**Hand-over after the visit: crop sprayer for contract crews**

The customer equips contract spraying crews who treat small, wet or steep fields where a tractor can't go. They want an electric multirotor spraying drone, about 1,000 a year. Two people work from a pickup, and one of them must be able to ready the aircraft alone.

What they need:

- 16 litres (16 kg) of liquid, sprayed at up to 5 L/min over a swath of at least 4 m from 2 m above the crop.
- At least 8 minutes in the air from a full-tank take-off, with a fifth of the charge left.
- No more than 40 kg at take-off, and total lift at least twice that weight.
- Ready to fly, it stands within 2.1 m square. For the pickup it packs, battery in, within 800 mm square and 700 mm high. Packing, unpacking and battery changes are done by hand without tools.
- It must run on the packs that the crews own: 12 cells, 44.4 V, 22 Ah, 175 mm wide, 250 mm long, 108 mm high, 6.1 kg.
- With the nose 15 degrees down, no more than 0.2 L may stay in the tank.
- It lands level with a full tank at three times its weight without damage.
- IP65. It is hosed down daily, lives with farm chemicals and dust, and works in air up to 40 °C.
- The pilot needs a view ahead, light at dusk and warning of obstacles.
- Crews replace damaged arms, motors and blades themselves, without cutting wires.

On our side: we mould, die-cast and machine light metal. We lay up no carbon, and we have no machine for balancing rotors.

The designer's answer:

**Lifting 16 litres inside 2.1 metres**

I start from weight. My budget is 19.6 kg with battery, so 35.6 kg full. We lay up no carbon, so tubes and plates are aluminium, and a sum of the pieces may come nearer 21.4 kg. I therefore check the lift at 37.4 kg too.

Six rotors are the first alternative. With 100 mm between discs, six fit the 2.1 m square only at about 0.65 m across, which is 2.0 m² of disc. Four 34 inch rotors give 2.3 m². Hover power goes with one over the root of the area, so six would take about 8 % more, with two more arms to pack. Four it is, though the loss of one rotor then loses the aircraft.

For their size, 40 inch propellers need 1,116 mm between axes and spread over 2.13 m, too wide. 30 inch ones take 13 % more power and leave about 8.5 minutes, or 7.9 at the heavier weight. At 34 inches the tips turn at radius 432. With rotors 700 from the centre, neighbours stand 990 apart, so the discs clear each other by 126 and span 1,854.

Each rotor gives 90 N at 2,400 rpm and 216 N at 3,700. A direct-drive outrunner of 110 rpm/V reaches 4,880 rpm unloaded on 44.4 V, so a gearbox would add only wear. Full hover takes 3.9 N m against 4.4 rated; full thrust takes the 9.3 N m peak. Two 6901 bearings carry the shaft. Air enters ten windows under the motor and leaves between 16 vanes under the bell's top. I estimate that this air warms by 25 K in hover, still to be measured.

**Four arms that fold round the body**

Folding up brings the arms' ends above 900 mm. Folding down turns the nozzles inward, and a tip 242 below the arm would end 96 from the centre line, in the room that tank, pump and hoses need. So the arms fold sideways, all clockwise, one behind another, on upright pins at radius 338. After 137.9 degrees each motor stands 308 from the centre. With the blades turned in along the arms, the package is about 710 mm wide.

At full thrust the fold must hold 216 N × 0.362 m = 78 N m. A hook latch some 40 mm across would see about 2 kN, and its wear becomes play at the rotor. I use a threaded collar with a 4 degree mouth, which wedges a half-shell tongue of the inner knuckle onto the nose of the outer one. It can run on 4 mm to take up wear. The price is 12 turns an arm, and no sensor tells the pilot that a collar is loose. An O-ring drags against loosening, and the check belongs on the pre-flight card. A forgotten one would drop the aircraft, so each collar needs a lock that is released by hand and a switch that bars arming until it is tight, wherever in those 4 mm that falls, at the cost of another lead per arm.

The tubes are 40 × 1.2 in 6061-T6. At the mouth of the root clamp the moment is 216 × 0.552 = 119 N m, which over a section modulus of 1,378 mm³ makes 87 MPa, about a third of yield. Each clamp stands between two 2 mm plates 50 apart, which take the moment as 2.5 kN in their planes, through at least four M4 screws each.

Knuckles, motor mounts, motor bases and bells are A380 die castings, machined where they fit. At 4,000 of each a year the dies are worth having, and the castings bring draft and stock for facing. Root clamps, leg clamps and collars come from extrusions. Blades are moulded in PA6-GF30, in two hands. At full speed a blade of about 70 g pulls 0.07 × 0.19 × 387² = 2 kN on its 8 mm pivot bolt. That pull also straightens the blade against its lift, but I want it proved on a thrust stand. Blades are paired by weight, and finished rotors go out for balancing.

**Tank, battery and legs**

The pack is 108 high. On the canopy, whose crown is at 590, it would reach 698 and leave no slack. So the tank hangs between four splayed legs and the battery lies on its roof, close to the middle of the aircraft. It slides in from the front on two nylon runners, drops behind a 3 mm catch and takes two straps. Its top is 14 below the belly.

The tank is rotation-moulded HDPE, which allows one closed body with a threaded neck and blind sockets for its inserts. Its width varies by about 1 %, so shims at the four leg clamps take up the difference, and the battery tray has slotted holes. The floor ahead of the sump slopes 19 degrees, which leaves 4 degrees of fall with the nose 15 down.

A landing at three times the weight puts 262 N on each leg. At the socket of the yoke, 157 mm further in, that is 41 N m, or 110 MPa in a 20 × 1.5 tube. The skids touch the ground only by the feet at their ends, up to 177 beyond the legs. Between the tees that can make 46 N m, or 156 MPa in an 18 × 1.5 tube. At the heavier weight both stresses rise by 5 %. Two die-cast yokes grip the legs in slit sockets. Their lands pass through the plastic shell to the bottom plate, so no plastic creeps in the bolted joint.

**Liquid and leads**

One diaphragm pump of 5 L/min feeds four 110-025 fan tips, one under each rotor, where the downwash carries the spray into the crop. Together they pass 2.3 L/min at 1 bar and 5 at 4.8; the bypass opens at 7. The drop rods hang in polyurethane boots that give when they strike the crop. Hoses are 12 mm at the suction and 8 mm to the nozzles; the nozzle hoses run under the arms.

Hover draws 110 A and full thrust 380 A for seconds. The anti-spark plug bears 250 A, and 400 A for 30 s. A heavy-copper board shares this among four arm plugs. Each arm's leads run inside its tubes and through the fold. A coil in the stub gives 75 mm where the fold takes 56, and a P-clip at each end takes any pull. The motor unplugs from its controller, and the arm's plug passes through the tubes, so either is changed without cutting a wire. Camera, headlamps, radar, flight controller, pump and plugs are bought. There is no wired stop: the radio disarms the motors and the battery plug isolates them. Pulling it means reaching under turning rotors, so on a lost link the flight controller is set to land and disarm them by itself, or to disarm them at once if the aircraft stands on the ground, to be tested.

**Building and servicing it**

Root clamps and power board go on the bottom plate, then shell, yokes and legs. The fitted-out tank is hung and shimmed. Complete arms slide into their clamps and are plugged in before the top plate closes them. Electronics, canopy and propellers follow. A damaged arm comes out once canopy and top plate are off and its hose and leads are undone.

**Against the hand-over note**

- Liquid: I estimate 16.9 L in the tank. To be tested by filling.
- Flow: 5 L/min at 4.8 bar is 40 W of liquid power from a 60 W pump, with no flow in reserve. To be tested, like the 4 m swath.
- Endurance: 22 Ah × 0.8 / 110 A = 9.6 minutes; about 8.9 at the heavier weight, and 8.5 if the air is at 40 °C too. That is too close to 8 for an estimate, so it is still to be shown in flight.
- Mass: 35.6 kg, or 37.4 by the heavier estimate, against 40. Not shown until the first aircraft is weighed. Lift is 864 N, 2.5 or 2.35 times the weight, and air at 40 °C, about 8 % thinner, leaves 2.2: met by the rotors' rating. The cast knuckles and the blades are to be proved at full thrust.
- Size: 1,854 mm square open; about 710 square and 620 high packed. Met.
- Hand work: collars, blades, straps and plug need no tools. Met. One person can do it, and with the battery out lifts 15.3 kg at most.
- Battery: the given pack fits its tray with 1 mm of play a side. Met for size. The note gives neither its plug nor its current, so the customer must be asked whether it takes our anti-spark plug and yields 380 A, or 17 C, for seconds.
- Residue: I expect under 0.1 L at 15 degrees. To be tested.
- Landing: at the heavier weight the leg tubes see 115 MPa and the skid tubes 164, against a yield of 276, so away from their holes they hold by calculation. The holes, yokes, tees and tank inserts need a drop test.
- IP65: missed at the motors, which are open to their cooling air. They are bought with potted windings, coated steel and magnets and sealed bearings, so that dust and jets do no harm inside; both this and the cooling are still to be tested. The miss itself stays open: either the customer agrees to open motors, which has yet to be asked, or they must be closed and cooled through their walls. The body has a foam seal, grommets, bungs and a membrane vent, and the speed controllers are potted. Pump, sensors, battery and battery plug carry no stated rating. To be tested.
- Farm chemicals: not shown. Oily sprays swell EPDM seals and can crack the PC lenses and the ASA shell and canopy. Soak tests must settle these materials before release.
- Heat at 40 °C: to be tested. The camera housing is the heat sink of its lamps, and left lit on the ground it may reach 80 °C. Metal burns a hand at a brief touch from about 65 °C, so each lamp's own driver dims it to hold 60 °C. In air of 40 °C that halves the rise, and with it the 7.5 W of lamps and camera; the camera keeps its 1.5 W, and each lamp about a third of its 3 W.
- View, light and warning: camera, two headlamps and forward radar are fitted. Their reach at dusk is to be tested.
- Field repair: arms, motors and blades change without cutting wires. Met, but new blades must go on in matched pairs, and the rotor's balance after such a change is to be tested.

One need beyond the note is missed: only an O-ring keeps a collar from running back, and nothing keeps the motors from starting while one is loose. How lock and switch follow the collar along its 4 mm, and how the switch's lead passes the fold, has still to be worked out. The model that follows has neither, and this holds up its release, because an arm that folds in flight can hurt someone. So do the tests of the stop and the lamps, which can hurt someone too, and of the motors, which the crews hose down daily.

design.py (build123d, millimetres) builds the pieces and their assembly, and ends with product, the parts list, where each made piece names the folder of its shop programs. Its other words: bodies: what moves as one, the first standing still; joins: how the copies of a body hold; joints: a tree, each at 0 in the pose drawn; stops: copies that meet at the end of a range; followers: pushed along until they touch; cables: drawn only; order: each copy with the way it comes from, and how far; show: about six seconds of the product at work; limbs: a latch, tab or flap that bends as part of its piece; carries: the load of its use; yearly: how many are made in a year; spec: the ratings, loads, sizes and flows of such a product; drives: what moves each axis; tools: tool points with their payload; balances: it walks, flies, swims or balances. Part 1 of 5:

FILE: design.py
"""Crop-spraying quadcopter, 16 litres: four side-folding arms, direct-drive rotors, pump and four nozzles."""

import math
from functools import cache

from build123d import *


def sin(angle):
    return math.sin(math.radians(angle))


def cos(angle):
    return math.cos(math.radians(angle))


def tan(angle):
    return math.tan(math.radians(angle))


# Layout. Body pieces have their origin on the centre line at the height of the arms; an arm runs along its own X.
ARM_Z = 516
REACH = 700
ARM_ANGLES = (45, 135, 225, 315)  # the first and third rotors turn anticlockwise
TUBE_D, TUBE_WALL = 40, 1.2
TUBE_SEAT = 40.25  # a bonded seat, with room for the tube's tolerance and the adhesive
TUBE_GRIP, BORE_STOCK = 40.2, 0.4  # a clamp's seat, and what the extrusion leaves on it for boring
LEAD_IN = 0.5
DOWEL, DOWEL_PRESS = (4, 8), 0.02  # ISO 2338 m6, pressed into a seat that is reamed this much under size
DRAFT = 1.5
WALL, INNER_R = 2, 1  # of the moulded housings, and the round in their inside corners
PITCH = {3: 0.5, 4: 0.7, 5: 0.8, 6: 1}
CLEAR = {3: 3.4, 4: 4.5, 5: 5.5, 6: 6.6}
WASHER = (4.3, 9, 0.8)  # ISO 7089 M4
CLINCH = {3: (4.2, 6.3, 1.5), 4: (5.4, 7.9, 2)}  # self-clinching nuts: shank, body, height

# Canopy: right half of its plan from the waist forward, and its crown as rows of y, then (x, z) from the ridge outward
BODY_PLAN = ((127, 0), (143, 83), (61, 165))
PLAN_Z, CANOPY_DRAFT, CANOPY_CORNER = 20, 3, 7
CROWN = (
    (-170, ((0, 41), (34, 38), (60, 38), (96, 31), (124, 27), (150, 23))),
    (-115, ((0, 64), (35, 60), (62, 62), (97, 51), (120, 42), (150, 35))),
    (-60, ((0, 72), (36, 68), (64, 71), (90, 59), (110, 41), (150, 38))),
    (0, ((0, 74), (36, 70), (66, 73), (88, 60), (106, 40), (150, 37))),
    (60, ((0, 72), (36, 68), (66, 71), (86, 57), (104, 40), (150, 37))),
    (115, ((0, 64), (35, 60), (66, 63), (86, 50), (108, 38), (150, 33))),
    (170, ((0, 41), (34, 39), (64, 41), (88, 33), (114, 28), (150, 23))),
)
SKIRT = ((48, -7), (74, 5), (94, 22), (113, 27), (130, 24), (150, 18))  # its lower edge as (x, z)
BEVEL_Z, BEVEL = 32, 40  # the band over each arm: its lower edge, its slope
WELLS = ((48, 143),)
WELL_D = 6.4
WELL_WASHER, WELL_SQUEEZE = (3, 6, 1), 0.2  # a rubber washer seals each screw in its well
SEAL, SEAL_T, SEAL_SQUEEZE = (3.7, 13), 4, 1.3  # foam ring over the shell's rim and the top plate's edge: its insets
SEAL_RIB = (4.5, 5.7)  # insets of the canopy's rib that presses it

# Lower shell
SHELL_INSET, SHELL_RIM, SHELL_DRAFT = 3.6, 26, 2
BELLY_PLAN = ((91, 0), (91, 121), (60, 152))
BELLY_Z, BELLY_DRAFT = -50, 8
NOSE_PANEL = (64, 1.5)  # width, height proud
CHEEK = ((44, 135), (44, 153), (60, 153), (87, 126), (78, 117))  # raised panel on each front corner of the belly
PANEL_H = 17
BREATHER_D = 6  # between the antennas, out of the battery's way
ANTENNA_X, ANTENNA_Z, ANTENNA_STUD = 30, -15, 6  # on the tail
ANTENNA_WASHER = (6.4, 12, 1.6)  # ISO 7089 M6
ARM_NOTCH, NOTCH_DRAFT, GROMMET_BORE = 46, 3.5, 39
LEAD_PORTS = ((1, -90), (1, -107), (-1, -90), (-1, 0), (-1, 17))  # side and y of each grommet
LEAD_PORT_D, LEAD_PORT_Z = 12, -39

# Camera housing: origin on the shell's front wall, looking along Z
CAMERA_Z, CAMERA_DEPTH = 14, 27
CAMERA_FACE = ((38, -16), (47, -8), (47, 10), (38, 22))
HEADLAMP_X, HEADLAMP_D, HEADLAMP_HOLE, EYE_D = 33, 21, 18, 14
BROW = (42, 2.6, 2.5)  # ledge over the camera: width, height, depth
CAMERA_SCREW, CAMERA_LEAD_Y = (16.5, -6), -1
CAMERA_GAP, CAMERA_REBATE = 1.4, 1  # between the shell and the back that is bonded into the housing, and the wall left round that back
CAMERA_BEAD = 0.4  # elastic sealant round the back, which swells more with heat than the housing
CAMERA_BOSS_D, HEADLAMP_DRAFT = 6, 3  # at the tip of each screw's boss; in the lamps' seats, under their bezels
CAMERA_OPENING, CAMERA_COLLAR = 17, 6  # in the back for the grommet, and on it round each screw
CAMERA_GASKET, CAMERA_GASKET_T = (52, 25), 2  # foam in the gap, round leads and screws, squeezed 30 %
CAMERA_DRAIN = (31, 6)  # notches that drain the gap: x, width

# Plates, root clamps and what they carry
PLATE_T, PLATE_INSET = 2, 9
HATCH = 120
CLAMP_W, CLAMP_H, CLAMP_FROM, CLAMP_TO = 60, 48, 86, 148
CLAMP_ROWS, CLAMP_BOLT_Y, CROSS_BOLT_X = (93, 141), 25, 96
CLAMP_SHOULDER, CLAMP_CORE = 2, 38.2  # the stub's stop, and the bore as extruded
CLAMP_WAIST = (32, 23.2, 6.5)  # relief between the bolt rows: length, y of its floor, corner
BUNG_X, BUNG_L, BUNG_SQUEEZE, BUNG_HOLES = 101, 6, 0.4, ((5, -6, 5), (-5, -6, 5), (0, 2, 3))  # holes as y, z, diameter of the lead
BUNG_GRIP, BUNG_SLIT = 0.3, 0.4  # each hole is this much under its lead, and is slit to the rim
LEAD_CLIP, CLIP_REACH = (9, 10, 1.2), 13  # P-clip that squeezes an arm's leads by 1: bore, width, band; from the leads to its screw
CLIP_AXIS = LEAD_CLIP[0] / 2 + LEAD_CLIP[2]
ROOT_CLIP_X, CLIP_POST, CLIP_ACCESS = 79, (7.1, 10), 8  # its standoff's shank and height, and the hole over it for the key
SLIT = 1.5
STANDOFF_H = 8
DECK, DECK_T, DECK_POSTS = (88, 160), 2, (30, 72)
BOARD, BOARD_T, BOARD_CORNER, BOARD_POSTS, BOARD_HOLE = 84, 1.6, 5, 36, 3.2
BOARD_PORT = 34  # opening under the battery pads
BOARD_PADS, PAD_HOLE = 8, 5.5  # battery pads, right and left of the centre
ARM_SOCKET_R, ARM_PITCH, ARM_PIN = 21, 12, 4.5
AUX_SOCKET, XT30_PITCH, XT30_PIN = (-24, 24), 5, 1.8
HARNESS_PORT, CAMERA_PORT = (-73, 0, 28), (-44, -116, LEAD_PORT_D)  # x, y, diameter
FOAM = (50, 68, 3)
DECK_Z = CLAMP_H / 2 + STANDOFF_H
BOARD_Z = -CLAMP_H / 2 - PLATE_T + STANDOFF_H

# Fold: origin where the butt faces meet
HINGE_X = 338
PIN_Y, PIN_D, PIN_PLAY, PIN_HEAD = -30, 8, 0.04, (12, 2.5)
PIN_WASHER = (8.1, 14, 1)
FOLD = 137.9
EAR_R, EAR_H, FORK = 8.5, 22, 15  # half heights of the ears and of the gap between them
FACE_STOCK, SEAT_R = 0.5, 7.5  # cast on the faces along the pin, which are milled over this radius
FORK_FLOOR, FORK_SIDE, FORK_R = -9.5, -19.5, 3.2
BUSH = (10, 15, 7.5, 1)  # flanged bush 8 x 10: outside, flange, length, wall
LUG_H = FORK - BUSH[3] - 0.1
SLEEVE_R, SLEEVE_L, STUB_STOP, SLEEVE_BORE = 24.5, 58, -11, 35.6
TONGUE_R, TONGUE_L, TONGUE_GUSSET = 26.8, 34, 10  # a half shell
WEDGE, TAKE_UP = 4, 4  # the collar can run on by TAKE_UP to close tolerances and wear
NOSE_R, NOSE_L, NOSE_BORE, TUBE_STOP, KNUCKLE_L = 19.6, 34.5, 32, 40, 82
SLEEVE_MOUTH, NOSE_MOUTH = 0.8, 1.5  # radii over which the leads bend
LOCK_D, LOCK_PITCH, LOCK_TURNS, LOCK_FROM = 48, 2, 12, 51  # M48 x 2
DRAG_RING, DRAG_X, DRAG_GROOVE = (45, 2), 38, 2.65  # an O-ring that brakes the collar against running back
BAND_FROM, BAND_R, TUBE_RIVET_X = 42.5, 22.6, 47  # a sunk band for the heads of the tube's rivets
COLLAR_D, COLLAR_FROM, COLLAR_TO, COLLAR_CORE = 56, EAR_R + TAKE_UP + 0.5, KNUCKLE_L, 44
COLLAR_TAPER, COLLAR_END_D = (66, 76), 53
FLUTES, FLUTE_R, FLUTE_DEPTH = 24, 3, 0.9
RIVET, RIVET_ROWS, RIVET_SIDES, RIVET_RIB = (4, 6.1), (-28, -47), (20, 160), (9, 1)  # diameter and grip; the ribs' width and height
TUBE_RIVET = (3.2, 3.9)
PAD_Y, PAD_W, PAD_L = 27, 21, 15
REST_X, REST_W, REST_T, REST_SCREW_Z = -5, 14, 3, 7
REST_BACK, REST_FLAT = PAD_Y + REST_T / 2, 10  # the middle of its band, and half the height of its straight back
REST_HORN, REST_LIP = (14, 60), ((15, 90), (52, 23))  # the arcs above and below the back: radius, angle
REST_RELIEF = (3.3, 8.5, 0.4)  # in its back, over the knuckle's gate: from x, half height, depth
REST_TIP_W, REST_TAPER_FROM = 4, 38  # the lip narrows from this y to its tip
HOSE_CLIPS, HOSE_DROP = (274, 518), 35

# Pod: origin where the rotor's axis crosses the tube's
MOUNT_FROM, MOUNT_END, MOUNT_TOP, MOUNT_FOOT = -168, 47, 24, -27
MOUNT_DRAFT, CORE_DRAFT, MOUNT_STOCK = 0.8, 0.6, 0.3
SLEEVE_OUT, TUBE_END = TUBE_GRIP / 2 + WALL, -48  # the tube ends at a shoulder
MOUNT_NOSE, NOSE_CREST, NOSE_CORE = (20.1, 21.3, 21), 36, 18.95  # radii at its root, crest and mouth; x of the crest; the core's radius at the mouth
MOUNT_WINDOWS, WINDOW_TOP = ((-152, -76), (-58, -52)), -2  # they leave two clamping rings under the saddle
PINCH_X, PINCH_Z, MOUNT_EAR, EAR_W, EAR_ROOT = (-160, -67), -25.5, 8, 8, 10
MOTOR_DECK, MOTOR_DECK_T, SPINE_W = 71, 3, 18
FINS, FIN_Z, FIN_LEAN, FIN_T, FIN_R = ((-24, 34), (0, 44), (24, 39)), 8, 15, 3.8, 25  # x at FIN_Z and half width at the top; each runs down into a ring of FIN_R
FOOT_PAD, FOOT_PAD_T, FOOT_BOSS = (-31, 35, 16.5), 2.4, 6.5  # from, to, half width; its thickness; the width of its screws' bosses
STOP_LUG = (12.75, 15.25, -23)  # the arm rest's lip butts on it: y from and to, lower edge
MOTOR_BOLTS, MOTOR_SPOT = (10, 28.5), 8
MOUNT_DOWELS, TUBE_DOWEL, DOWEL_Z = (-24, 28), -66, 18.5  # two clock the motor's base, one the tube
ESC_SEAT, ESC_SHELF, SHELF_PAD, FACING_D, FACING_TO = 23, (-72, 22), 17, 50, -64  # the shelf's end and half width; half width of its screws' pads; the cutter that faces it
COVER_SIDE, COVER_BOSS = 24, 7
SLOT_X, WIRE_SLOT = -153, (20, 26, 6.5)  # the arm's plug passes through it: length, width, corner
SLOT_GROMMET = (1.5, 2.5, 1.2)  # wall, flange, lip
POD_CLIP_X = -135.5
ESC, ESC_X, ESC_BOLT = (56, 44, 11), -101, (15, 11)
PHASE_PLUG, PHASE_NOSE, PHASE_PITCH = (10, 28, 9), 8, 8  # it draws out into the room between controller and motor
COVER_FROM, COVER_TOP, COVER_END_R = -174, 38, 53
COVER_BUMP = (-143, 46, 42, 9)  # centre, length, width, height
COVER_BAND = (8, 26, 1.2)  # round its inboard end: width, height, proud
COVER_RIBS, COVER_RIB, COVER_RIB_SPAN = 7, (5.5, 2, 1.4), (-115, -58)  # pitch, width, height
COVER_SCREWS, COVER_SCREW_Z = (-160, -72), 7
MOTOR_D, BASE_FOOT_D, BASE_RIM, BASE_FLOOR = 104, 92, 39, 27
FOOT_STOCK = 0.4  # cast on the foot, which is faced
INLETS, INLET, INLET_TOP = range(-135, 136, 30), ((36.8, 7.4), (53, 11.7)), 29.5  # windows under the base: bearings; both ends as radius, half width; top
SEAT_D, SEAT_FROM, SEAT_TOP, TOWER_D = 30, 41, 66, 33  # the stator's seat
BEARING = (12, 24, 6)  # 6901
BEARING_Z, LIP_D = (32, 57), 21
CIRCLIP = (25.2, 1.3)  # DIN 472 groove for a 24 bore
STATOR_D, STATOR_H, SLOTS, MAGNETS = 96, 16, 36, 42
RING_FROM, RING_TO, RING_BORE = 39.5, 62.5, 100.6
RING_PRESS = 0.08  # on the bell's spigot, which tightens as it warms; about 20 N m before the retaining compound
BELL_TOP, BELL_UNDER, BELL_SPIGOT, BELL_BOSS, BELL_BOSS_D, BELL_NOSE_D = 69.5, 67.5, 57.5, 76, 54, 14.6
BOSS_CORE, BOSS_SCREW_D = (10.5, 24.5, 73.5), 9  # it is cored from below, between these radii and to this height, round its screws' bosses
BELL_ROOM_D, VENT_FROM, VENT_D_FLOOR = 96.8, 63.5, 95  # a groove under the bell's top opens the skirt between the vanes
VANES, VANE_T, VANE_R, VANE_Z = 16, 2.4, 26, 60.5  # the fan draws about 6 L/s through the motor in hover: count, root, inner radius, lower edge
SHAFT_WASHER = (CLEAR[5], 15, 3)
HUB_PILOT, SHAFT_PRESS, BELL_STOCK = 15, 0.03, 0.4
SHAFT_HEAD = (HUB_PILOT - 0.03, 3)
HUB_PCD, HUB_BOLT_ANGLE, HUB_FOOT, PILOT_DEPTH = 40, 60, (52, 4), 3.2  # its round foot: diameter, height
HUB_W, HUB_WAIST, HUB_BLOCK, HUB_PLATE_T, HUB_SLOT = 22, 15, 28, 3, (17, 18, 5)  # the plate's slots: x, length, width
HUB_UNDER, HUB_SEAT = 4.5, 9  # the faces of its arms, over the bell's boss
PIVOT_X, PIVOT_D, ROOT_W, ROOT_T, ROOT_L, BLADE_SWING = 44, 8, 29, 6, 14, 98
BLADE_WASHER, PIVOT_WASHER = (8.4, 16, 1.6), (6.4, 12, 1.6)
BLADE_Z = BELL_BOSS + HUB_SEAT + BLADE_WASHER[2] + ROOT_T / 2
HUB_TOP = BLADE_Z + ROOT_T / 2 + BLADE_WASHER[2]
# Blade of the 34 inch propeller, which lifts 90 N at 2400 rpm and 216 N at 3700.
# From its pivot: span, leading edge, trailing edge, rise, angle, thickness
BLADE = (
    (10, 13, -13, 0, 0, 5.4),
    (37, 17, -20, 0.5, 10, 5.4),
    (64, 23, -29, 1.5, 20, 5.2),
    (91, 26, -32, 2.5, 22, 5),
    (118, 26.5, -31.5, 3.3, 20.5, 4.7),
    (145, 26.2, -30, 4, 18.7, 4.4),
    (172, 25.6, -27.8, 4.8, 17.1, 4.1),
    (199, 24.8, -25.2, 5.6, 15.7, 3.8),
    (226, 23.7, -22.4, 6.4, 14.5, 3.6),
    (253, 22.3, -19.5, 7.2, 13.4, 3.3),
    (280, 20.7, -16.5, 8, 12.4, 3),
    (307, 18.9, -13.4, 8.8, 11.5, 2.8),
    (334, 16.8, -10.2, 9.5, 10.7, 2.5),
    (361, 14.4, -6.8, 10.3, 10, 2.2),
    (388, 11.5, -3, 11, 9.3, 1.9),
)
LENS_R, LENS_TIP_R, LENS_L, LENS_SPIGOT, LENS_FACETS = 21, 15, 19, 8, 12
LENSLETS, LENSLET_PITCH, LENSLET_R, LENSLET_H = 6, 9, 6, 1.2
ROOT_PLATE, ROOT_SCREW = (62, 36, 6), (25, 12.5)
BOOT = ((17, MOUNT_FOOT - ROOT_PLATE[2]), (16, -48), (10.5, -57), (9.5, -100))  # (radius, z)
ROD_D, ROD_TOP, ROD_END, ROD_PORT, ROD_BORE = 14, -58, -175, -112, 6  # top and bore
ROD_GROOVES, ROD_GROOVE = (-72, -84), (12.6, 3)  # the stretched boot sinks into them, as on a hose tail; diameter, width

# Landing gear: a leg's Z runs up its tube from the skid's axis, X outward
TRACK, SKID_Z, SPLAY, LEG_Y = 564, 13, 20, 64
LEG_D, LEG_L, SKID_D, SKID_L, GEAR_WALL = 20, 486, 18, 480, 1.5
BRACE_S, TANK_CLAMP_S, PLUG_CLAMP_S, LEG_BOLT_S = 137, 314, 440, 474
YOKE_Z = -CLAMP_H / 2 - PLATE_T - WALL
YOKE_S = (ARM_Z + YOKE_Z - SKID_Z) / cos(SPLAY)
YOKE_X = TRACK / 2 - YOKE_S * sin(SPLAY)
YOKE_T, YOKE_SPAN, YOKE_SOCKET, YOKE_SOCKET_R = 5, (-14, 16), 46, 14
YOKE_EAR, YOKE_NOSE, YOKE_PINCH = 7.5, 20.5, (16, -39)  # the ears that draw each socket shut: half width, reach; their screw's reach and z
YOKE_FORK, YOKE_FORK_Z, YOKE_CORE_Z = 4.4, -26, -23  # the cast gap between the ears and its end; the floor of the core above it
SAW_D, YOKE_SAW = 63, (29, -38)  # the slit is one plunge of a saw, to this y and z
YOKE_BOLT = (101, 36)
YOKE_LAND, YOKE_BEAD = ((-12.5, 29.5), (4, 29.5), (14.5, 49), (14.5, 87.5), (-3, 87.5), (-12.5, 78)), 0.2  # lands that pass through the shell, and the sealant round them
TEE_WALL, TEE_GAP, TEE_RUN, TEE_BRANCH, TEE_SCREW = 3, 1, 23, 38, 16.5
TEE_PEG = 4  # keys the skid in its tees
FOOT_D, FOOT_L, FOOT_END = 26, 42, 5
LEG_CLAMP_L, LEG_CLAMP_BACK, LEG_CLAMP_BOLT, LEG_CLAMP_PINCH = 26, 13, 18.5, 15
LEG_CLAMP_R, LEG_CLAMP_FOOT, LEG_GRIP = 12.5, 26, 20.16
PLUG_TURN = 110

# Tank: origin in the middle of its top. A facet is its bearing from +X, its lean (up is positive) and a point on it.
TANK_Z, TANK_H, TANK_WALL, TANK_EDGE = 337, 200, 3, 8
TANK_CLEAR, TANK_SLOT = 5, 9  # the moulding holds 1 %: holes for its screws, and slots where they lie far apart
SHIM, SHIM_T = (50, 16), 2  # between tank and leg clamp; chosen from 0.5 to 4 thick to suit each tank's width
INSERT_D, INSERT_HEAD, INSERT_L = 11, 2, 8  # heat-set: its flange, and its knurled body's length
INSERT_SOCKET, INSERT_GRIP = (6, 9), 0.04  # blind, cored by a pin: diameter, depth; the knurl melts into its wall
SUMP_Y = (20, 80)  # the floor falls to this pad from all sides, so that it drains 15 degrees nose down
SIDE_FLOOR, FRONT_FLOOR, REAR_FLOOR, REAR_CORNER = (0, -47, (168, 0, -101)), (-90, -71, (0, SUMP_Y[0], -TANK_H)), (90, -52, (0, SUMP_Y[1], -TANK_H)), (40, -45, (168, 112, -75))
CHIN, CHIN_STEP, CHIN_W = (-90, -57, (0, -187, -106)), 7, 124  # the recess runs on under the chin, which it steps up
TANK_SIDE = TRACK / 2 - (TANK_Z - SKID_Z) * tan(SPLAY) - (LEG_CLAMP_BACK + SHIM_T + INSERT_HEAD) / cos(SPLAY)
FACETS = (
    (0, SPLAY, (TANK_SIDE, 0, 0)),
    (0, 0, (168, 0, 0)),
    (-90, 3, (0, -182, 0)),
    (-90, -30, (0, -187, -90)),
    CHIN,
    (-47, 22, (118, -182, 0)),
    (-45, -12, (140, -184, -48)),
    (-45, -52, (124, -187, -106)),
    (33, 15, (145, 125, 0)),  # the spout behind the body
    (90, 0, (0, 312, 0)),
    SIDE_FLOOR, FRONT_FLOOR, REAR_FLOOR, REAR_CORNER,
)
RECESS_Y, RECESS_TOP, RECESS_W, RECESS_FLARE = -168, -19, 88, 12
CHANNEL_Y, CHANNEL_W = -173, 18  # over the recess, for the radar's lead
FILLER_Y, FILLER_HOLE, NECK_D, NECK_H, NECK_ROOT = 245, 76, 88, 24, 2
FILLER_STARTS, FILLER_LEAD, FILLER_RIB, FILLER_PLAY = 3, 18, (2.5, 3, 90, 13), 0.5  # a buttress thread; each rib's height, width, arc and lowest place
CAP_WALL, CAP_H, CAP_RIBS, CAP_LUG = 2.5, 21, 12, (2.5, 40, 15)  # each lug's thickness, arc, and angle from its rib's start
CAP_RING, GASKET_T, GASKET_SQUEEZE, GASKET_STRETCH = (74, 2, 5), 2, 0.3, 1.6  # the ring holds the gasket and centres the cap: diameter, wall, height
BATTERY = (175, 250, 108)
TRAY_T, TRAY_TAB, TRAY_EAR, TRAY_PLAY = 2, 140, (104, 60), 1
TRAY_GUIDE, TRAY_STOP = (-42, 42, 14, 20), (-60, 60, 22, 6)  # flanges at the sides and the back: from, to, height, length of their sloping ends
TRAY_SLOPE = 6  # the fall of those ends
RUNNER_X, RUNNER_W, RUNNER_T, RUNNER_SPAN = 72, 14, 3, (-141, 110)  # the battery slides on two runners
RUNNER_CATCH, RUNNER_PEG, RUNNER_PEGS = 3, 4, (-60, 60)  # height of the catch in front of the battery; the pegs that take its push
STRAP_Y, STRAP_W, STRAP_T = 100, 25, 1.6
RADAR, RADAR_Z, RADAR_EAR, RADAR_BOLT, RADAR_PLATE_T = (68, 68, 21), -60, 42, 22, 2
PUMP_AT, PUMP_FEET, PUMP_DROP = (0, 178), ((-40, -30), (-40, 30), (16, -30), (16, 30)), 32
METER_AT, METER_FEET, METER_SLOT = (-88, 125), 17, 6.5  # its feet are slotted
OUTLET_AT, OUTLET_D, LEVEL_AT, LEVEL_D = (0, 48), 30, (-40, 42), 12
TEES_AT, FITTING_DROP = ((-77, 36), (-153, 0), (153, 0)), 16
HOSE_D, SUCTION_D = 8, 12

BASE = (Align.CENTER, Align.CENTER, Align.MIN)
HANG = (Align.CENTER, Align.CENTER, Align.MAX)
BOTH = (1, -1)


def facing(at, way):
    """The place of a part at a point, with its Z along way."""
    return Location(Plane(at, z_dir=way))


def quartered(points):
    return [(sx * x, sy * y) for x, y in points for sx in BOTH for sy in BOTH]


def mirrored(points):
    """A closed outline from its right half."""
    return [*points, *((-x, *rest) for x, *rest in reversed(points) if x)]


def hole(at, along, d, depth, **more):
    return dict(at=tuple(at), along=tuple(along), d=d, depth=depth, **more)


def tapped(at, along, size, depth, thread=None):
    return hole(at, along, size - PITCH[size], depth, tap=size, tap_depth=thread or depth - 2 * PITCH[size])


def drill(holes):
    """Cuts holes into the part that is being built; a thread stands at its major diameter."""
    for h in holes:
        radius = h.get("ream", h["d"]) / 2
        with Locations(facing(h["at"], h["along"]) * Pos(0, 0, -1.5)):
            Cylinder(radius, h["depth"] + 1.5, align=BASE, mode=Mode.SUBTRACT)
            if "tap" in h:
                Cylinder(h["tap"] / 2, h["tap_depth"] + 1.5, align=BASE, mode=Mode.SUBTRACT)


def polygon(points, radius=0, plane=Plane.XY, inset=0):
    """A sketch through points, drawn in by inset, with rounded corners; a point's third number rounds that corner alone."""
    corners = [tuple(p[:2]) for p in points]
    turning = sum(a[0] * b[1] - a[1] * b[0] for a, b in zip(corners, [*corners[1:], corners[0]]))
    with BuildSketch(plane) as sketch:
        Polygon(*(corners if turning > 0 else corners[::-1]), align=None)
        if inset:
            offset(amount=-inset, kind=Kind.INTERSECTION)
        if radius:
            fillet(sketch.vertices(), radius)
        for x, y, own in (p for p in points if len(p) == 3):
            fillet(sketch.vertices().sort_by_distance((x, y, 0))[0], own)
    return sketch.sketch


def box_corners(x0, x1, y0, y1):
    return [(x0, y0), (x1, y0), (x1, y1), (x0, y1)]


def turned(profile, axis=Axis.Z):
    """The solid that a profile of (radius, place along the axis) sweeps out."""
    with BuildPart() as body:
        if axis == Axis.X:
            revolve(polygon([(along, radius, *rounded) for radius, along, *rounded in profile]), axis)
        else:
            revolve(polygon(profile, plane=Plane.XZ), axis)
    return body.part


def tube(d, wall, length, plane=Plane.XY):
    with BuildPart() as body:
        with BuildSketch(plane):
            Circle(d / 2)
            Circle(d / 2 - wall, mode=Mode.SUBTRACT)
        extrude(amount=length)
    return body.part


def sawn_tube(d, wall, length, plane):
    with BuildPart() as body:
        add(tube(d, wall, length, plane))
        chamfer(body.edges().filter_by(GeomType.CIRCLE).group_by(SortBy.RADIUS)[-1], LEAD_IN)
    return body.part


def seat(d, mouth, end, axis=Axis.X):
    """A bore from its mouth, which has a lead-in, to end."""
    inward = math.copysign(LEAD_IN, end - mouth)
    return turned([(0, mouth), (d / 2 + LEAD_IN, mouth), (d / 2, mouth + inward), (d / 2, end), (0, end)], axis)


def dowel_seat(at, along, depth):
    return hole(at, along, DOWEL[0] - 0.2, depth, ream=DOWEL[0] - DOWEL_PRESS)


# ---------------------------------------------------------------- Body


def plan(half, inset, z, radius):
    """An eight-sided outline, or a ten-sided one if it has a waist, from one quarter of it."""
    right = [*((x, -y) for x, y in reversed(half) if y), *(p for p in half if p[1] or p[0] != half[1][0])]
    return polygon(mirrored(right), radius, Plane.XY.offset(z), inset)


BODY_DIAGONAL = sum(BODY_PLAN[1]) * cos(45)


@cache
def canopy_body(wall=0):
    low = -12 - wall
    with BuildPart() as body:
        for y, row in CROWN:
            crown = [(x, z - 1.15 * wall) for x, z in row]
            add(polygon(mirrored([*crown, (crown[-1][0], low - 5)]), plane=Plane.XZ.offset(-y)))
        loft()
        extrude(plan(BODY_PLAN, wall - (PLAN_Z - low) * tan(CANOPY_DRAFT), low, CANOPY_CORNER - wall + 2), 100, taper=CANOPY_DRAFT, mode=Mode.INTERSECT)
        for angle in ARM_ANGLES:
            band = Plane((BODY_DIAGONAL, 0, BEVEL_Z), z_dir=(sin(BEVEL), 0, cos(BEVEL))).offset(-wall)
            split(bisect_by=Plane(Rot(0, 0, angle) * band.location), keep=Keep.BOTTOM)
    return body.part


def under_skirt(rise=0, reach=200):
    """All that lies under the canopy's lower edge, with the notch for the camera."""
    edge = [(x, z + rise) for x, z in SKIRT]
    notch = [(x + 0.6 + rise, CAMERA_Z + z + rise + 0.6) for x, z in CAMERA_FACE[2:]]
    with BuildPart() as room:
        with BuildSketch(Plane.XZ):
            with BuildLine():
                Spline(*edge)
                Polyline(edge[-1], (reach, edge[-1][1]), (reach, -60), (0, -60), (0, edge[0][1]), edge[0])
            make_face()
            mirror(about=Plane.YZ)
        extrude(amount=reach, both=True)
        extrude(polygon(mirrored([(notch[0][0] + 2.8, -20), *notch]), plane=Plane.XZ.offset(BODY_PLAN[2][1] - 3.5)), reach - BODY_PLAN[2][1] + 3.5)
    return room.part


def canopy_wells(wall=0):
    """Screw wells that stand on the top plate: the hollows, or with wall their outsides."""
    floor = CLAMP_H / 2 + PLATE_T + (0 if wall else WALL)
    with BuildPart() as wells:
        with Locations(*[(x, y, floor) for x, y in quartered(WELLS)]):
            Cone(WELL_D / 2 + wall, WELL_D / 2 + wall + 40 * tan(1), 40, align=BASE)
            if not wall:
                Cylinder(CLEAR[3] / 2, WALL, align=HANG)
    return wells.part


def seal_rib():
    foot = SHELL_RIM + SEAL_T - SEAL_SQUEEZE
    with BuildPart() as rib:
        extrude(plan(BODY_PLAN, SEAL_RIB[0], foot, CANOPY_CORNER), 25, taper=-1)
        extrude(plan(BODY_PLAN, SEAL_RIB[1], foot, CANOPY_CORNER - 1), 25, taper=1, mode=Mode.SUBTRACT)
    return rib.part


def canopy_room():
    """Rounded where the nose and the tail meet the crown."""
    with BuildPart() as room:
        add(canopy_body(WALL))
        nose, *_, tail = room.faces().sort_by(Axis.Y)
        fillet((nose.edges() + tail.edges()).filter_by_position(Axis.Z, SHELL_RIM, 100), INNER_R)
    return room.part


def make_canopy():
    with BuildPart() as canopy:
        add(canopy_body())
        add(canopy_room() - canopy_wells(1.6) - seal_rib(), mode=Mode.SUBTRACT)
        add(under_skirt(), mode=Mode.SUBTRACT)
        add(canopy_wells(), mode=Mode.SUBTRACT)
    return canopy.part


def make_canopy_seal():
    """Closed-cell foam."""
    with BuildPart() as seal:
        with BuildSketch():
            add(plan(BODY_PLAN, SEAL[0], 0, CANOPY_CORNER))
            add(plan(BODY_PLAN, SEAL[1], 0, CANOPY_CORNER), mode=Mode.SUBTRACT)
        extrude(amount=SEAL_T)
    return seal.part


SHELL_FRONT = BODY_PLAN[2][1] - SHELL_INSET - (SHELL_RIM - CAMERA_Z) * tan(SHELL_DRAFT)
SHELL_DIAGONAL = BODY_DIAGONAL - SHELL_INSET - SHELL_RIM * tan(SHELL_DRAFT)
CAMERA_PLACE = Pos(0, -SHELL_FRONT, CAMERA_Z) * Rot(90 + SHELL_DRAFT, 0, 0)
LEAD_PORT_X = BELLY_PLAN[0][0] - (YOKE_Z - LEAD_PORT_Z) * tan(BELLY_DRAFT)
LEAD_PORT_PLACES = [Location(Plane((side * LEAD_PORT_X, y, LEAD_PORT_Z), x_dir=(0, 1, 0), z_dir=(side * cos(BELLY_DRAFT), 0, -sin(BELLY_DRAFT)))) for side, y in LEAD_PORTS]
CAMERA_GROMMET = CAMERA_PLACE * Pos(0, CAMERA_LEAD_Y)
CAMERA_SCREWS = [(side * CAMERA_SCREW[0], CAMERA_SCREW[1]) for side in BOTH]
BREATHER_PLACE = Rot(0, 0, 180) * CAMERA_PLACE * Pos(0, ANTENNA_Z - CAMERA_Z)
ANTENNA_PLACES = [BREATHER_PLACE * Pos(side * ANTENNA_X, 0) for side in BOTH]
CLAMP_BOLTS = [(x, side * CLAMP_BOLT_Y) for x in CLAMP_ROWS for side in BOTH]
YOKE_BOLTS = [((CLAMP_ROWS[1] + CLAMP_BOLT_Y) * cos(45), (CLAMP_ROWS[1] - CLAMP_BOLT_Y) * cos(45)), YOKE_BOLT]


def into(place, d, depth):
    """A hole that goes into the face on which a part would stand at that place."""
    return hole(place.position, -Plane(place).z_dir, d, depth)


SHELL_HOLES = [
    *[into(place, LEAD_PORT_D, WALL + 1) for place in (*LEAD_PORT_PLACES, CAMERA_GROMMET)],
    *[into(CAMERA_PLACE * Pos(x, y), 3.2, WALL + 1) for x, y in CAMERA_SCREWS],
    *[into(place, ANTENNA_STUD + 0.3, WALL + 1) for place in ANTENNA_PLACES],
    into(BREATHER_PLACE, BREATHER_D, WALL + 1),
]


def round_arms(points):
    return [(x * cos(a) - y * sin(a), x * sin(a) + y * cos(a)) for a in ARM_ANGLES for x, y in points]


def arm_notch(half, plane, top=SHELL_RIM + 5):
    """A U that is open upward."""
    with BuildSketch(plane) as notch:
        with BuildLine():
            foot = (half * cos(NOTCH_DRAFT), -half * sin(NOTCH_DRAFT))
            lip = foot[0] + (top - foot[1]) * tan(NOTCH_DRAFT)
            ThreePointArc((-foot[0], foot[1]), (0, -half), foot)
            Polyline(foot, (lip, top), (-lip, top), (-foot[0], foot[1]))
        make_face()
    return notch.sketch


def shell_body(wall=0):
    top = SHELL_RIM + wall
    with BuildPart() as body:
        extrude(plan(BODY_PLAN, SHELL_INSET + wall * (1 - tan(SHELL_DRAFT)), top, CANOPY_CORNER - wall), top - YOKE_Z - wall, dir=(0, 0, -1), taper=SHELL_DRAFT)
        fillet(body.edges().group_by(Axis.Z)[0], INNER_R + WALL - wall)
        extrude(plan(BELLY_PLAN, wall * (1 - tan(BELLY_DRAFT)), YOKE_Z + wall, 12 - wall), YOKE_Z - BELLY_Z, dir=(0, 0, -1), taper=BELLY_DRAFT)
        fillet(body.edges().group_by(Axis.Z)[0], 4 - wall)
        front, half = BELLY_PLAN[2][1], NOSE_PANEL[0] / 2 - wall
        extrude(polygon(box_corners(-half, half, wall - front - NOSE_PANEL[1], 10 - front), plane=Plane.XY.offset(YOKE_Z + wall)), PANEL_H, dir=(0, 0, -1), taper=3)
        for side in BOTH:
            extrude(polygon([(side * x, -y) for x, y in CHEEK], 5 - wall, Plane.XY.offset(YOKE_Z + wall), wall), PANEL_H, dir=(0, 0, -1), taper=3)
        floor = body.faces().filter_by(Plane.XY).sort_by(Axis.Z)[-2]
        fillet(floor.inner_wires()[0].edges(), INNER_R + wall)
    return body.part


def shell_notches():
    with BuildPart() as notches:
        for angle in ARM_ANGLES:
            extrude(arm_notch(ARM_NOTCH / 2, Plane.YZ.rotated((0, 0, angle)).offset(SHELL_DIAGONAL - 8)), 16)
    return notches.part


def yoke_windows():
    with BuildPart() as windows:
        for side in BOTH:
            for end in BOTH:
                extrude(polygon([(side * (YOKE_X + x), end * y) for x, y in YOKE_LAND], 3.3, Plane.XY.offset(YOKE_Z), -0.3), WALL, dir=(0, 0, 1), taper=5)
    return windows.part


def moulded_lower_shell():
    with BuildPart() as shell:
        add(shell_body())
        add(shell_body(WALL), mode=Mode.SUBTRACT)
        add(shell_notches(), mode=Mode.SUBTRACT)
        add(yoke_windows(), mode=Mode.SUBTRACT)
    return shell.part


def make_lower_shell():
    with BuildPart() as shell:
        add(moulded_lower_shell())
        drill(SHELL_HOLES)
    return shell.part


def make_arm_grommet():
    """Origin on the arm's axis, in the shell's outer face."""
    with BuildPart() as grommet:
        extrude(arm_notch(ARM_NOTCH / 2, Plane.YZ.offset(-3), SHELL_RIM), 4)
        extrude(arm_notch(ARM_NOTCH / 2 + 2, Plane.YZ.offset(-4.4), CLAMP_H / 2 - 0.5), 1.4)
        add(turned([(0, 1), (25.8, 1), (25.8, 3), (23, 5), (22.5, 9), (0, 9)], Axis.X))
        add(seat(GROMMET_BORE, 9, -5), mode=Mode.SUBTRACT)
    return grommet.part


BUNG_D = TUBE_D - 2 * TUBE_WALL + 2 * BUNG_SQUEEZE


def make_stub_bung():
    """Shuts the stub round its three leads, which slip in through the slits; the stub presses these shut."""
    with BuildPart() as bung:
        with BuildSketch():
            Circle(BUNG_D / 2)
            for y, z, d in BUNG_HOLES:
                with Locations((y, z)):
                    Circle((d - BUNG_GRIP) / 2, mode=Mode.SUBTRACT)
                    Rectangle(BUNG_D, BUNG_SLIT, rotation=math.degrees(math.atan2(z, y)), align=(Align.MIN, Align.CENTER), mode=Mode.SUBTRACT)
        extrude(amount=BUNG_L)
    return bung.part


def camera_body(wall=0):
    with BuildPart() as body:
        extrude(polygon(mirrored(CAMERA_FACE), 4 - wall, inset=wall), CAMERA_DEPTH - wall, taper=4)
        brow = Plane((0, CAMERA_FACE[2][1] + 2 - wall, CAMERA_DEPTH - wall / 2), z_dir=(0, -cos(30), -sin(30)))
        split(bisect_by=brow)
    return body.part


def camera_windows():
    with BuildPart() as windows:
        with Locations((0, 0, CAMERA_DEPTH - WALL)):
            with Locations(*[(side * HEADLAMP_X, 0) for side in BOTH]):
                Cone(HEADLAMP_HOLE / 2, HEADLAMP_HOLE / 2 + WALL * tan(HEADLAMP_DRAFT), WALL, align=BASE)
            Cone(EYE_D / 2, EYE_D / 2 + 2, WALL, align=BASE)
    return windows.part


def camera_drains():
    x, width = CAMERA_DRAIN
    with BuildPart() as drains:
        with BuildSketch():
            with Locations(*[(side * x, CAMERA_FACE[0][1]) for side in BOTH]):
                Rectangle(width, 2 * WALL)
        extrude(amount=CAMERA_GAP, taper=10)
    return drains.part


CAMERA_LEDGE = CAMERA_GAP + WALL
CAMERA_HOLES = [tapped((x, y, CAMERA_LEDGE), (0, 0, 1), 3, 8, 6) for x, y in CAMERA_SCREWS]


def camera_room():
    with BuildPart() as room:
        add(camera_body(WALL))
        fillet(room.edges().filter_by_position(Axis.Z, CAMERA_DEPTH / 2, CAMERA_DEPTH), INNER_R)
        with Locations(*[(x, y, CAMERA_LEDGE) for x, y in CAMERA_SCREWS]):
            Cone(CAMERA_BOSS_D / 2, CAMERA_BOSS_D / 2 + CAMERA_DEPTH * tan(DRAFT), CAMERA_DEPTH, align=BASE, mode=Mode.SUBTRACT)
        fillet([edge for wire in room.faces().sort_by(Axis.Z)[-1].inner_wires() for edge in wire.edges()], INNER_R)
    return room.part


def cast_camera_housing():
    with BuildPart() as housing:
        add(camera_body())
        add(camera_room(), mode=Mode.SUBTRACT)
        with BuildSketch(Plane.XY.offset(CAMERA_DEPTH)):
            with Locations((0, CAMERA_FACE[2][1] + 0.5)):
                RectangleRounded(*BROW[:2], 1)
        extrude(amount=BROW[2], taper=8)
        extrude(polygon(mirrored(CAMERA_FACE), 4 - CAMERA_REBATE, inset=CAMERA_REBATE), CAMERA_LEDGE, taper=4, mode=Mode.SUBTRACT)
        add(camera_drains(), mode=Mode.SUBTRACT)
        add(camera_windows(), mode=Mode.SUBTRACT)
    return housing.part


def make_camera_housing():
    """It is the heat sink of the headlamps and the camera."""
    with BuildPart() as housing:
        add(cast_camera_housing())
        drill(CAMERA_HOLES)
    return housing.part


def make_camera_back():
    """Shuts the housing; its collars bear on the shell and set the gasket's squeeze."""
    inset = CAMERA_REBATE + CAMERA_GAP * tan(4) + CAMERA_BEAD
    with BuildPart() as back:
        extrude(polygon(mirrored(CAMERA_FACE), 4 - inset, Plane.XY.offset(CAMERA_GAP), inset), WALL, taper=4)
        with Locations(*CAMERA_SCREWS):
            Cone(CAMERA_COLLAR / 2 - 0.1, CAMERA_COLLAR / 2, CAMERA_GAP, align=BASE)
            Cylinder(1.6, CAMERA_GAP + WALL, align=BASE, mode=Mode.SUBTRACT)
        with Locations((0, CAMERA_LEAD_Y)):
            Cylinder(CAMERA_OPENING / 2, CAMERA_GAP + WALL, align=BASE, mode=Mode.SUBTRACT)
    return back.part


def pierced(outline, thickness, holes):
    """A flat plate from its outline and its round holes (x, y, d)."""
    with BuildPart() as plate:
        extrude(outline, thickness)
        for x, y, d in holes:
            with Locations((x, y)):
                Cylinder(d / 2, thickness, align=BASE, mode=Mode.SUBTRACT)
    return plate.part


def sized(points, d):
    return [(x, y, d) for x, y in points]


def make_camera_gasket():
    """Closed-cell foam; origin on the grommet's axis."""
    with BuildSketch() as outline:
        RectangleRounded(*CAMERA_GASKET, 3)
    return pierced(outline.sketch, CAMERA_GASKET_T, [(0, 0, CAMERA_OPENING), *((x, y - CAMERA_LEAD_Y, CAMERA_COLLAR + 0.4) for x, y in CAMERA_SCREWS)])


CLAMP_HOLES = sized(round_arms(CLAMP_BOLTS), CLEAR[4])
CLIP_POSTS = round_arms([(ROOT_CLIP_X, CLIP_REACH)])
TOP_SEATS = sized(quartered([*WELLS, DECK_POSTS]), CLINCH[3][0])
BOARD_STANDS = round_arms([(BOARD_POSTS, BOARD_POSTS)])
BOTTOM_SEATS = [*sized(BOARD_STANDS, CLINCH[3][0]), *sized(quartered([YOKE_BOLT]), CLINCH[4][0]), *sized(CLIP_POSTS, CLIP_POST[0])]


def make_top_plate():
    with BuildSketch() as outline:
        add(plan(BODY_PLAN, PLATE_INSET, 0, CANOPY_CORNER))
        RegularPolygon(HATCH / 2, 8, major_radius=False, rotation=22.5, mode=Mode.SUBTRACT)
        fillet(outline.vertices().filter_by(lambda v: Vector(v).length < HATCH), 10)
    return pierced(outline.sketch, PLATE_T, [*CLAMP_HOLES, *sized(round_arms([(CROSS_BOLT_X, 0)]), CLEAR[4]), *sized(CLIP_POSTS, CLIP_ACCESS), *TOP_SEATS, CAMERA_PORT])


def make_bottom_plate():
    with BuildSketch() as outline:
        add(plan(BODY_PLAN, PLATE_INSET, 0, CANOPY_CORNER))
        with Locations((0, -110), (0, 110)):
            SlotOverall(56, 44, rotation=90, mode=Mode.SUBTRACT)
    return pierced(outline.sketch, PLATE_T, [*CLAMP_HOLES, *BOTTOM_SEATS, (0, 0, BOARD_PORT), HARNESS_PORT])


def make_deck():
    with BuildSketch() as outline:
        RectangleRounded(*DECK, 8)
        with Locations((0, -58), (0, 58)):
            SlotOverall(44, 14, mode=Mode.SUBTRACT)
    return pierced(outline.sketch, DECK_T, sized(quartered([DECK_POSTS]), CLEAR[3]))


def make_damping_pad():
    with BuildPart() as pad:
        with BuildSketch():
            RectangleRounded(FOAM[0], FOAM[1], 4)
        extrude(amount=FOAM[2])
    return pad.part


def make_power_board():
    """Its edges face the arms."""
    with BuildSketch() as outline:
        RectangleRounded(BOARD, BOARD, BOARD_CORNER)
    pins = quartered([(ARM_SOCKET_R, ARM_PITCH / 2), (ARM_PITCH / 2, ARM_SOCKET_R)])
    pads = [(side * BOARD_PADS * cos(45), -side * BOARD_PADS * sin(45)) for side in BOTH]
    aux = [(side * AUX_SOCKET[0] + pole * XT30_PITCH / 2, side * AUX_SOCKET[1]) for side in BOTH for pole in BOTH]
    return pierced(outline.sketch, BOARD_T, [*sized(quartered([(BOARD_POSTS, BOARD_POSTS)]), BOARD_HOLE), *sized(pins, ARM_PIN), *sized(aux, XT30_PIN), *sized(pads, PAD_HOLE)])


def root_clamp_section():
    """Seen along the arm: a ring between two bolt columns, of which one is waisted."""
    w, h, inner = CLAMP_W / 2, CLAMP_H / 2, CLAMP_BOLT_Y - 4.5
    with BuildSketch() as section:
        Circle(h - 1.2)
        Rectangle(12, CLAMP_H)
        add(polygon([(w, -h), (w, h), (inner, h), (inner, 17), (12, 17), (12, -17), (inner, -17), (inner, -h)]))
        add(polygon([(-inner, h), (-w, h), (-w, 9), (-h, 5), (-h, -5), (-w, -9), (-w, -h), (-inner, -h), (-inner, -17), (-12, -17), (-12, 17), (-inner, 17)]))
        fillet(section.vertices(), 0.8)
        Circle(CLAMP_CORE / 2, mode=Mode.SUBTRACT)
    return section.sketch


ROOT_CLAMP_HOLES = [
    *[hole((x, CLAMP_BOLT_Y, CLAMP_H / 2), (0, 0, -1), CLEAR[4], CLAMP_H / 2 - SLIT / 2) for x in CLAMP_ROWS],
    *[tapped((x, CLAMP_BOLT_Y, -CLAMP_H / 2), (0, 0, 1), 4, CLAMP_H / 2 + 2.5) for x in CLAMP_ROWS],
    *[tapped((x, -CLAMP_BOLT_Y, side * CLAMP_H / 2), (0, 0, -side), 4, 12.5, 10.5) for x in CLAMP_ROWS for side in BOTH],
    tapped((CROSS_BOLT_X, 0, CLAMP_H / 2), (0, 0, -1), 4, 8),  # its bolt ends in the stub's wall, clear of the leads
]
STUB_FROM = CLAMP_FROM + CLAMP_SHOULDER


def clamp_waists():
    length, floor, corner = CLAMP_WAIST
    with BuildSketch() as waists:
        with Locations(*[(sum(CLAMP_ROWS) / 2, side * (floor + 15)) for side in BOTH]):
            RectangleRounded(length, 30, corner)
    return waists.sketch


def make_root_clamp():
    with BuildPart() as clamp:
        extrude(Plane.YZ.offset(CLAMP_FROM) * root_clamp_section(), CLAMP_TO - CLAMP_FROM)
        add(seat(TUBE_GRIP, CLAMP_TO, STUB_FROM), mode=Mode.SUBTRACT)
        extrude(clamp_waists(), CLAMP_H, both=True, mode=Mode.SUBTRACT)
        Box(2 * CLAMP_TO, CLAMP_W, SLIT, align=(Align.CENTER, Align.MIN, Align.CENTER), mode=Mode.SUBTRACT)
        drill(ROOT_CLAMP_HOLES)
    return clamp.part


# ---------------------------------------------------------------- Fold

RIB_R = SLEEVE_R + RIVET_RIB[1]
RIVET_PLACES = [Rot(angle, 0, 0) * facing((x, RIB_R + x * tan(DRAFT), 0), (-sin(DRAFT), cos(DRAFT), 0)) for x in RIVET_ROWS for angle in RIVET_SIDES]
TUBE_RIVET_PLACES = [Rot(angle, 0, 0) * Pos(TUBE_RIVET_X, 0, BAND_R) for angle in (45, 135, 225, 315)]
REST_PLACE = Pos(0, PAD_Y, 0) * Rot(0, 0, DRAFT) * Pos(REST_X, -PAD_Y, 0)
REST_SCREWS = [REST_PLACE * facing((0, PAD_Y + REST_T, side * REST_SCREW_Z), (0, 1, 0)) for side in BOTH]
STUB_L = HINGE_X + STUB_STOP - STUB_FROM
STUB_HOLES = [
    hole((CROSS_BOLT_X - HINGE_X, 0, TUBE_D / 2), (0, 0, -1), 4.2, 4),
    *[into(place * Pos(0, 0, -3.5), RIVET[0] + 0.1, 4) for place in RIVET_PLACES],
]


def make_stub():
    with BuildPart() as stub:
        add(sawn_tube(TUBE_D, TUBE_WALL, STUB_L, Plane.YZ.offset(STUB_STOP - STUB_L)))
        drill(STUB_HOLES)
    return stub.part


def wedge_r(x):
    return TONGUE_R - x * tan(WEDGE)


def nose_r(x):
    return NOSE_R + x * tan(DRAFT)


def fork_core():
    with BuildPart() as core:
        extrude(polygon(box_corners(FORK_SIDE - 30, FORK_SIDE - 0.8, 0.9 - FORK, FORK - 0.9), FORK_R - 0.5, Plane.YZ.offset(FORK_FLOOR + 0.5)), EAR_R - FORK_FLOOR + 1, taper=-2)
    return core.part


def ear_cores():
    """They lighten the roots of the ears."""
    with BuildPart() as cores:
        with Locations(*[facing((0, -16, side * 16.5), (-1, 0, 0)) for side in BOTH]):
            Cone(2.6, 1.9, 12, align=BASE)
    return cores.part

def cast_inner_knuckle():
    """Parted at the butt face and drawn along the arm, with stock in the socket and the fork."""
    with BuildPart() as knuckle:
        add(turned([(0, -SLEEVE_L), (SLEEVE_R - SLEEVE_L * tan(DRAFT), -SLEEVE_L), (SLEEVE_R - 10 * tan(DRAFT), -10), (TONGUE_R - 0.1, -3), (TONGUE_R, 0), (0, 0)], Axis.X))
        extrude(polygon(box_corners(15, PAD_Y, -PAD_W / 2, PAD_W / 2), 2, Plane.YZ), -PAD_L, taper=DRAFT)
        for angle in RIVET_SIDES:
            rib = polygon(box_corners(15, RIB_R, -RIVET_RIB[0] / 2 - 1, RIVET_RIB[0] / 2 + 1), 1.8, Plane.YZ)
            extrude(rib.rotate(Axis.X, angle), 4 - SLEEVE_L, taper=DRAFT)
        high = EAR_H + FACE_STOCK
        with BuildPart(mode=Mode.PRIVATE) as ears:
            with BuildSketch(Plane.XY.offset(-high)):
                with BuildLine():
                    heel = (-EAR_R * sin(30), PIN_Y - EAR_R * cos(30))
                    ThreePointArc(heel, (EAR_R, PIN_Y), (0, PIN_Y + EAR_R))
                    Polyline((0, PIN_Y + EAR_R), (0, -8), (-16, -8), (-16, heel[1] + (16 + heel[0]) * tan(30)), heel)
                make_face()
            extrude(amount=2 * high)
            low = high - 20 * tan(DRAFT)
            extrude(polygon([(-20, -low), (0, -high), (20, -low), (20, low), (0, high), (-20, low)], plane=Plane.XZ), 50, mode=Mode.INTERSECT)
        add(ears.part)
        add(fork_core(), mode=Mode.SUBTRACT)
        add(ear_cores(), mode=Mode.SUBTRACT)
        with BuildPart(mode=Mode.PRIVATE) as tongue:
            add(turned([(nose_r(0), 0), (wedge_r(0), 0), (wedge_r(TONGUE_L), TONGUE_L), (nose_r(TONGUE_L), TONGUE_L)], Axis.X))
            edge = [(0, -TONGUE_GUSSET), (2 * TONGUE_GUSSET, -2, 20), (TONGUE_L, 1), (TONGUE_L, 40), (0, 40)]
            extrude(polygon(edge), 40, both=True, mode=Mode.INTERSECT)
            extrude(polygon(box_corners(-20, 3, -NOSE_R - 0.1, NOSE_R + 0.1), plane=Plane.YZ), TONGUE_L, taper=-DRAFT, mode=Mode.SUBTRACT)  # the nose swings out here
        add(tongue.part)
        mouth = TUBE_SEAT / 2 - 0.3
        core = [(0, -SLEEVE_L), (mouth, -SLEEVE_L), (mouth - (SLEEVE_L + STUB_STOP) * tan(DRAFT), STUB_STOP - 0.5), (SLEEVE_BORE / 2, STUB_STOP - 0.5), (SLEEVE_BORE / 2 + STUB_STOP * tan(3), 0, SLEEVE_MOUTH), (NOSE_R - 0.5, 0), (NOSE_R - 0.5, 1), (0, 1)]
        add(turned(core, Axis.X), mode=Mode.SUBTRACT)
    return knuckle.part


INNER_KNUCKLE_HOLES = [
    hole((0, PIN_Y, EAR_H), (0, 0, -1), PIN_D - 0.2, 2 * EAR_H + 2, ream=PIN_D),
    *[into(place, RIVET[0] + 0.1, 7) for place in RIVET_PLACES],
    *[tapped((place * Pos(0, 0, -REST_T)).position, -Plane(place).z_dir, 3, 13) for place in REST_SCREWS],
]


def make_inner_knuckle():
    with BuildPart() as knuckle:
        add(cast_inner_knuckle())
        add(seat(TUBE_SEAT, -SLEEVE_L, STUB_STOP), mode=Mode.SUBTRACT)
        with BuildSketch(Plane.YZ.offset(-SEAT_R)):
            with Locations(*[(PIN_Y + SEAT_R + FORK_R - 15, side * (EAR_H + 5)) for side in BOTH]):
                RectangleRounded(30, 10, FORK_R)
        extrude(amount=SEAT_R + EAR_R + 1, mode=Mode.SUBTRACT)
        with BuildSketch(Plane.YZ.offset(FORK_FLOOR)):
            with Locations((FORK_SIDE - 15, 0)):
                RectangleRounded(30, 2 * FORK, FORK_R)
        extrude(amount=-FORK_FLOOR + EAR_R + 1, mode=Mode.SUBTRACT)
        drill(INNER_KNUCKLE_HOLES)
    return knuckle.part


def outer_knuckle_body():
    """Parted along the arm at the pin's mid-height, with stock on the thread and on the lug's faces."""
    with BuildPart() as knuckle:
        stock = LOCK_D / 2 + 0.5
        band = [(stock, BAND_FROM - 0.7), (BAND_R, BAND_FROM), (BAND_R, LOCK_FROM), (stock, LOCK_FROM + stock - BAND_R)]
        add(turned([(0, 0), (nose_r(0), 0), (nose_r(NOSE_L), NOSE_L), (stock, NOSE_L + 1.8), *band, (stock, KNUCKLE_L + 0.5), (0, KNUCKLE_L + 0.5)], Axis.X))
        with BuildSketch():
            with Locations((0, PIN_Y)):
                Circle(EAR_R - 0.4)
            add(polygon(box_corners(-3, EAR_R, PIN_Y + 2, -10), 1.5))
        extrude(amount=LUG_H - FACE_STOCK, both=True, taper=DRAFT)
        with BuildSketch():
            with Locations((0, PIN_Y)):
                Circle(SEAT_R + 0.3)
        extrude(amount=LUG_H + FACE_STOCK, both=True, taper=DRAFT)
        with BuildPart(mode=Mode.PRIVATE) as gusset:
            add(turned([(0, EAR_R - 1), (SLEEVE_R, EAR_R - 1), (NOSE_R, EAR_R + 10), (0, EAR_R + 10)], Axis.X))
            extrude(polygon(box_corners(0, 30, PIN_Y, -10)), LUG_H - 1, both=True, mode=Mode.INTERSECT)
        add(gusset.part)
        with Locations((0, FORK_SIDE - 1.5, 0)):
            Box(10, 20, 40, align=(Align.MAX, Align.MIN, Align.CENTER), mode=Mode.SUBTRACT)
        with BuildSketch():
            with Locations((0, PIN_Y)):
                Circle(BUSH[0] / 2 - 1)
        extrude(amount=LUG_H + FACE_STOCK, both=True, taper=-2.5, mode=Mode.SUBTRACT)
    return knuckle.part


def outer_knuckle_core():
    mouth = TUBE_SEAT / 2 - 0.3
    butt = [(0, -1), (NOSE_R - 1, -1), (NOSE_R - 1, 0), (NOSE_BORE / 2, 0, NOSE_MOUTH)]
    return turned([*butt, (NOSE_BORE / 2 + TUBE_STOP * tan(DRAFT), TUBE_STOP + 0.5), (mouth - (KNUCKLE_L - TUBE_STOP) * tan(DRAFT), TUBE_STOP + 0.5), (mouth, KNUCKLE_L + 0.5), (0, KNUCKLE_L + 0.5)], Axis.X)


OUTER_KNUCKLE_HOLES = [hole((0, PIN_Y, LUG_H), (0, 0, -1), BUSH[0] - 0.2, 2 * LUG_H + 2, ream=BUSH[0]), *[into(place, TUBE_RIVET[0] + 0.1, 5) for place in TUBE_RIVET_PLACES]]
KNUCKLE_OUTSIDE = [(LOCK_D / 2 - 1.3, KNUCKLE_L), (LOCK_D / 2, KNUCKLE_L - 1.3), (LOCK_D / 2, NOSE_L + 1)]
KNUCKLE_SOCKET = [(TUBE_SEAT / 2 + LEAD_IN, KNUCKLE_L), (TUBE_SEAT / 2, KNUCKLE_L - LEAD_IN), (TUBE_SEAT / 2, TUBE_STOP)]


def make_outer_knuckle():
    with BuildPart() as knuckle:
        add(outer_knuckle_body())
        add(outer_knuckle_core(), mode=Mode.SUBTRACT)
        cut = [*reversed(KNUCKLE_OUTSIDE), *KNUCKLE_SOCKET, (0, TUBE_STOP), (0, KNUCKLE_L + 2), (30, KNUCKLE_L + 2), (30, NOSE_L + 1)]
        add(turned(cut, Axis.X), mode=Mode.SUBTRACT)
        add(tube(LOCK_D + 2, (LOCK_D + 2 - DRAG_RING[0]) / 2, DRAG_GROOVE, Plane.YZ.offset(DRAG_X)), mode=Mode.SUBTRACT)
        with Locations(*[facing((0, PIN_Y, side * LUG_H), (0, 0, side)) for side in BOTH]):
            Cylinder(SEAT_R + 1, 1, align=BASE, mode=Mode.SUBTRACT)
        drill(OUTER_KNUCKLE_HOLES)
    return knuckle.part


WEDGE_END, COLLAR_THREAD = TONGUE_L + TAKE_UP, LOCK_FROM + TAKE_UP
COLLAR_MOUTH = [(wedge_r(COLLAR_FROM), COLLAR_FROM), (wedge_r(WEDGE_END), WEDGE_END), (wedge_r(WEDGE_END), COLLAR_THREAD)]
COLLAR_END = [(COLLAR_END_D / 2 - 0.6, COLLAR_TO), (COLLAR_END_D / 2, COLLAR_TO - 0.6), (COLLAR_END_D / 2, COLLAR_TAPER[1]), (COLLAR_D / 2, COLLAR_TAPER[0])]


def collar_section():
    with BuildSketch() as section:
        Circle(COLLAR_D / 2)
        with PolarLocations(COLLAR_D / 2 + FLUTE_R - FLUTE_DEPTH, FLUTES):
            Circle(FLUTE_R, mode=Mode.SUBTRACT)
        Circle(COLLAR_CORE / 2, mode=Mode.SUBTRACT)
    return section.sketch


def make_lock_collar():
    """Its tapered mouth wedges the inner knuckle's tongue onto the outer knuckle's nose."""
    thread = [(LOCK_D / 2, COLLAR_THREAD), (LOCK_D / 2, COLLAR_TO - 0.3), (LOCK_D / 2 + 0.3, COLLAR_TO)]
    with BuildPart() as collar:
        extrude(Plane.YZ.offset(COLLAR_FROM) * collar_section(), COLLAR_TO - COLLAR_FROM)
        add(turned([(0, COLLAR_FROM), *COLLAR_MOUTH, *thread, (0, COLLAR_TO)], Axis.X), mode=Mode.SUBTRACT)
        add(turned([*COLLAR_END, (COLLAR_D, COLLAR_TAPER[0]), (COLLAR_D, COLLAR_TO)], Axis.X), mode=Mode.SUBTRACT)
    return collar.part


E_CLIP = (6, 12, 0.7, 0.8)  # DIN 6799: groove, outside, thickness, groove's width
PIN_GROOVE = -EAR_H - 0.1
PIN_END = PIN_GROOVE - 3
PIN_NECK, PIN_TOP = EAR_H + PIN_WASHER[2], EAR_H + PIN_WASHER[2] + PIN_HEAD[1]
PIN_PROFILE = [(0, PIN_END), ((PIN_D - PIN_PLAY) / 2 - 0.5, PIN_END), ((PIN_D - PIN_PLAY) / 2, PIN_END + 0.5), ((PIN_D - PIN_PLAY) / 2, PIN_NECK), (PIN_HEAD[0] / 2, PIN_NECK), (PIN_HEAD[0] / 2, PIN_TOP - 0.8), (PIN_HEAD[0] / 2 - 0.8, PIN_TOP), (0, PIN_TOP)]


def make_hinge_pin():
    with BuildPart() as pin:
        add(turned(PIN_PROFILE))
        add(tube(PIN_D + 2, (PIN_D + 2 - E_CLIP[0]) / 2, E_CLIP[3], Plane.XY.offset(PIN_GROOVE - E_CLIP[3])), mode=Mode.SUBTRACT)
    return pin.part
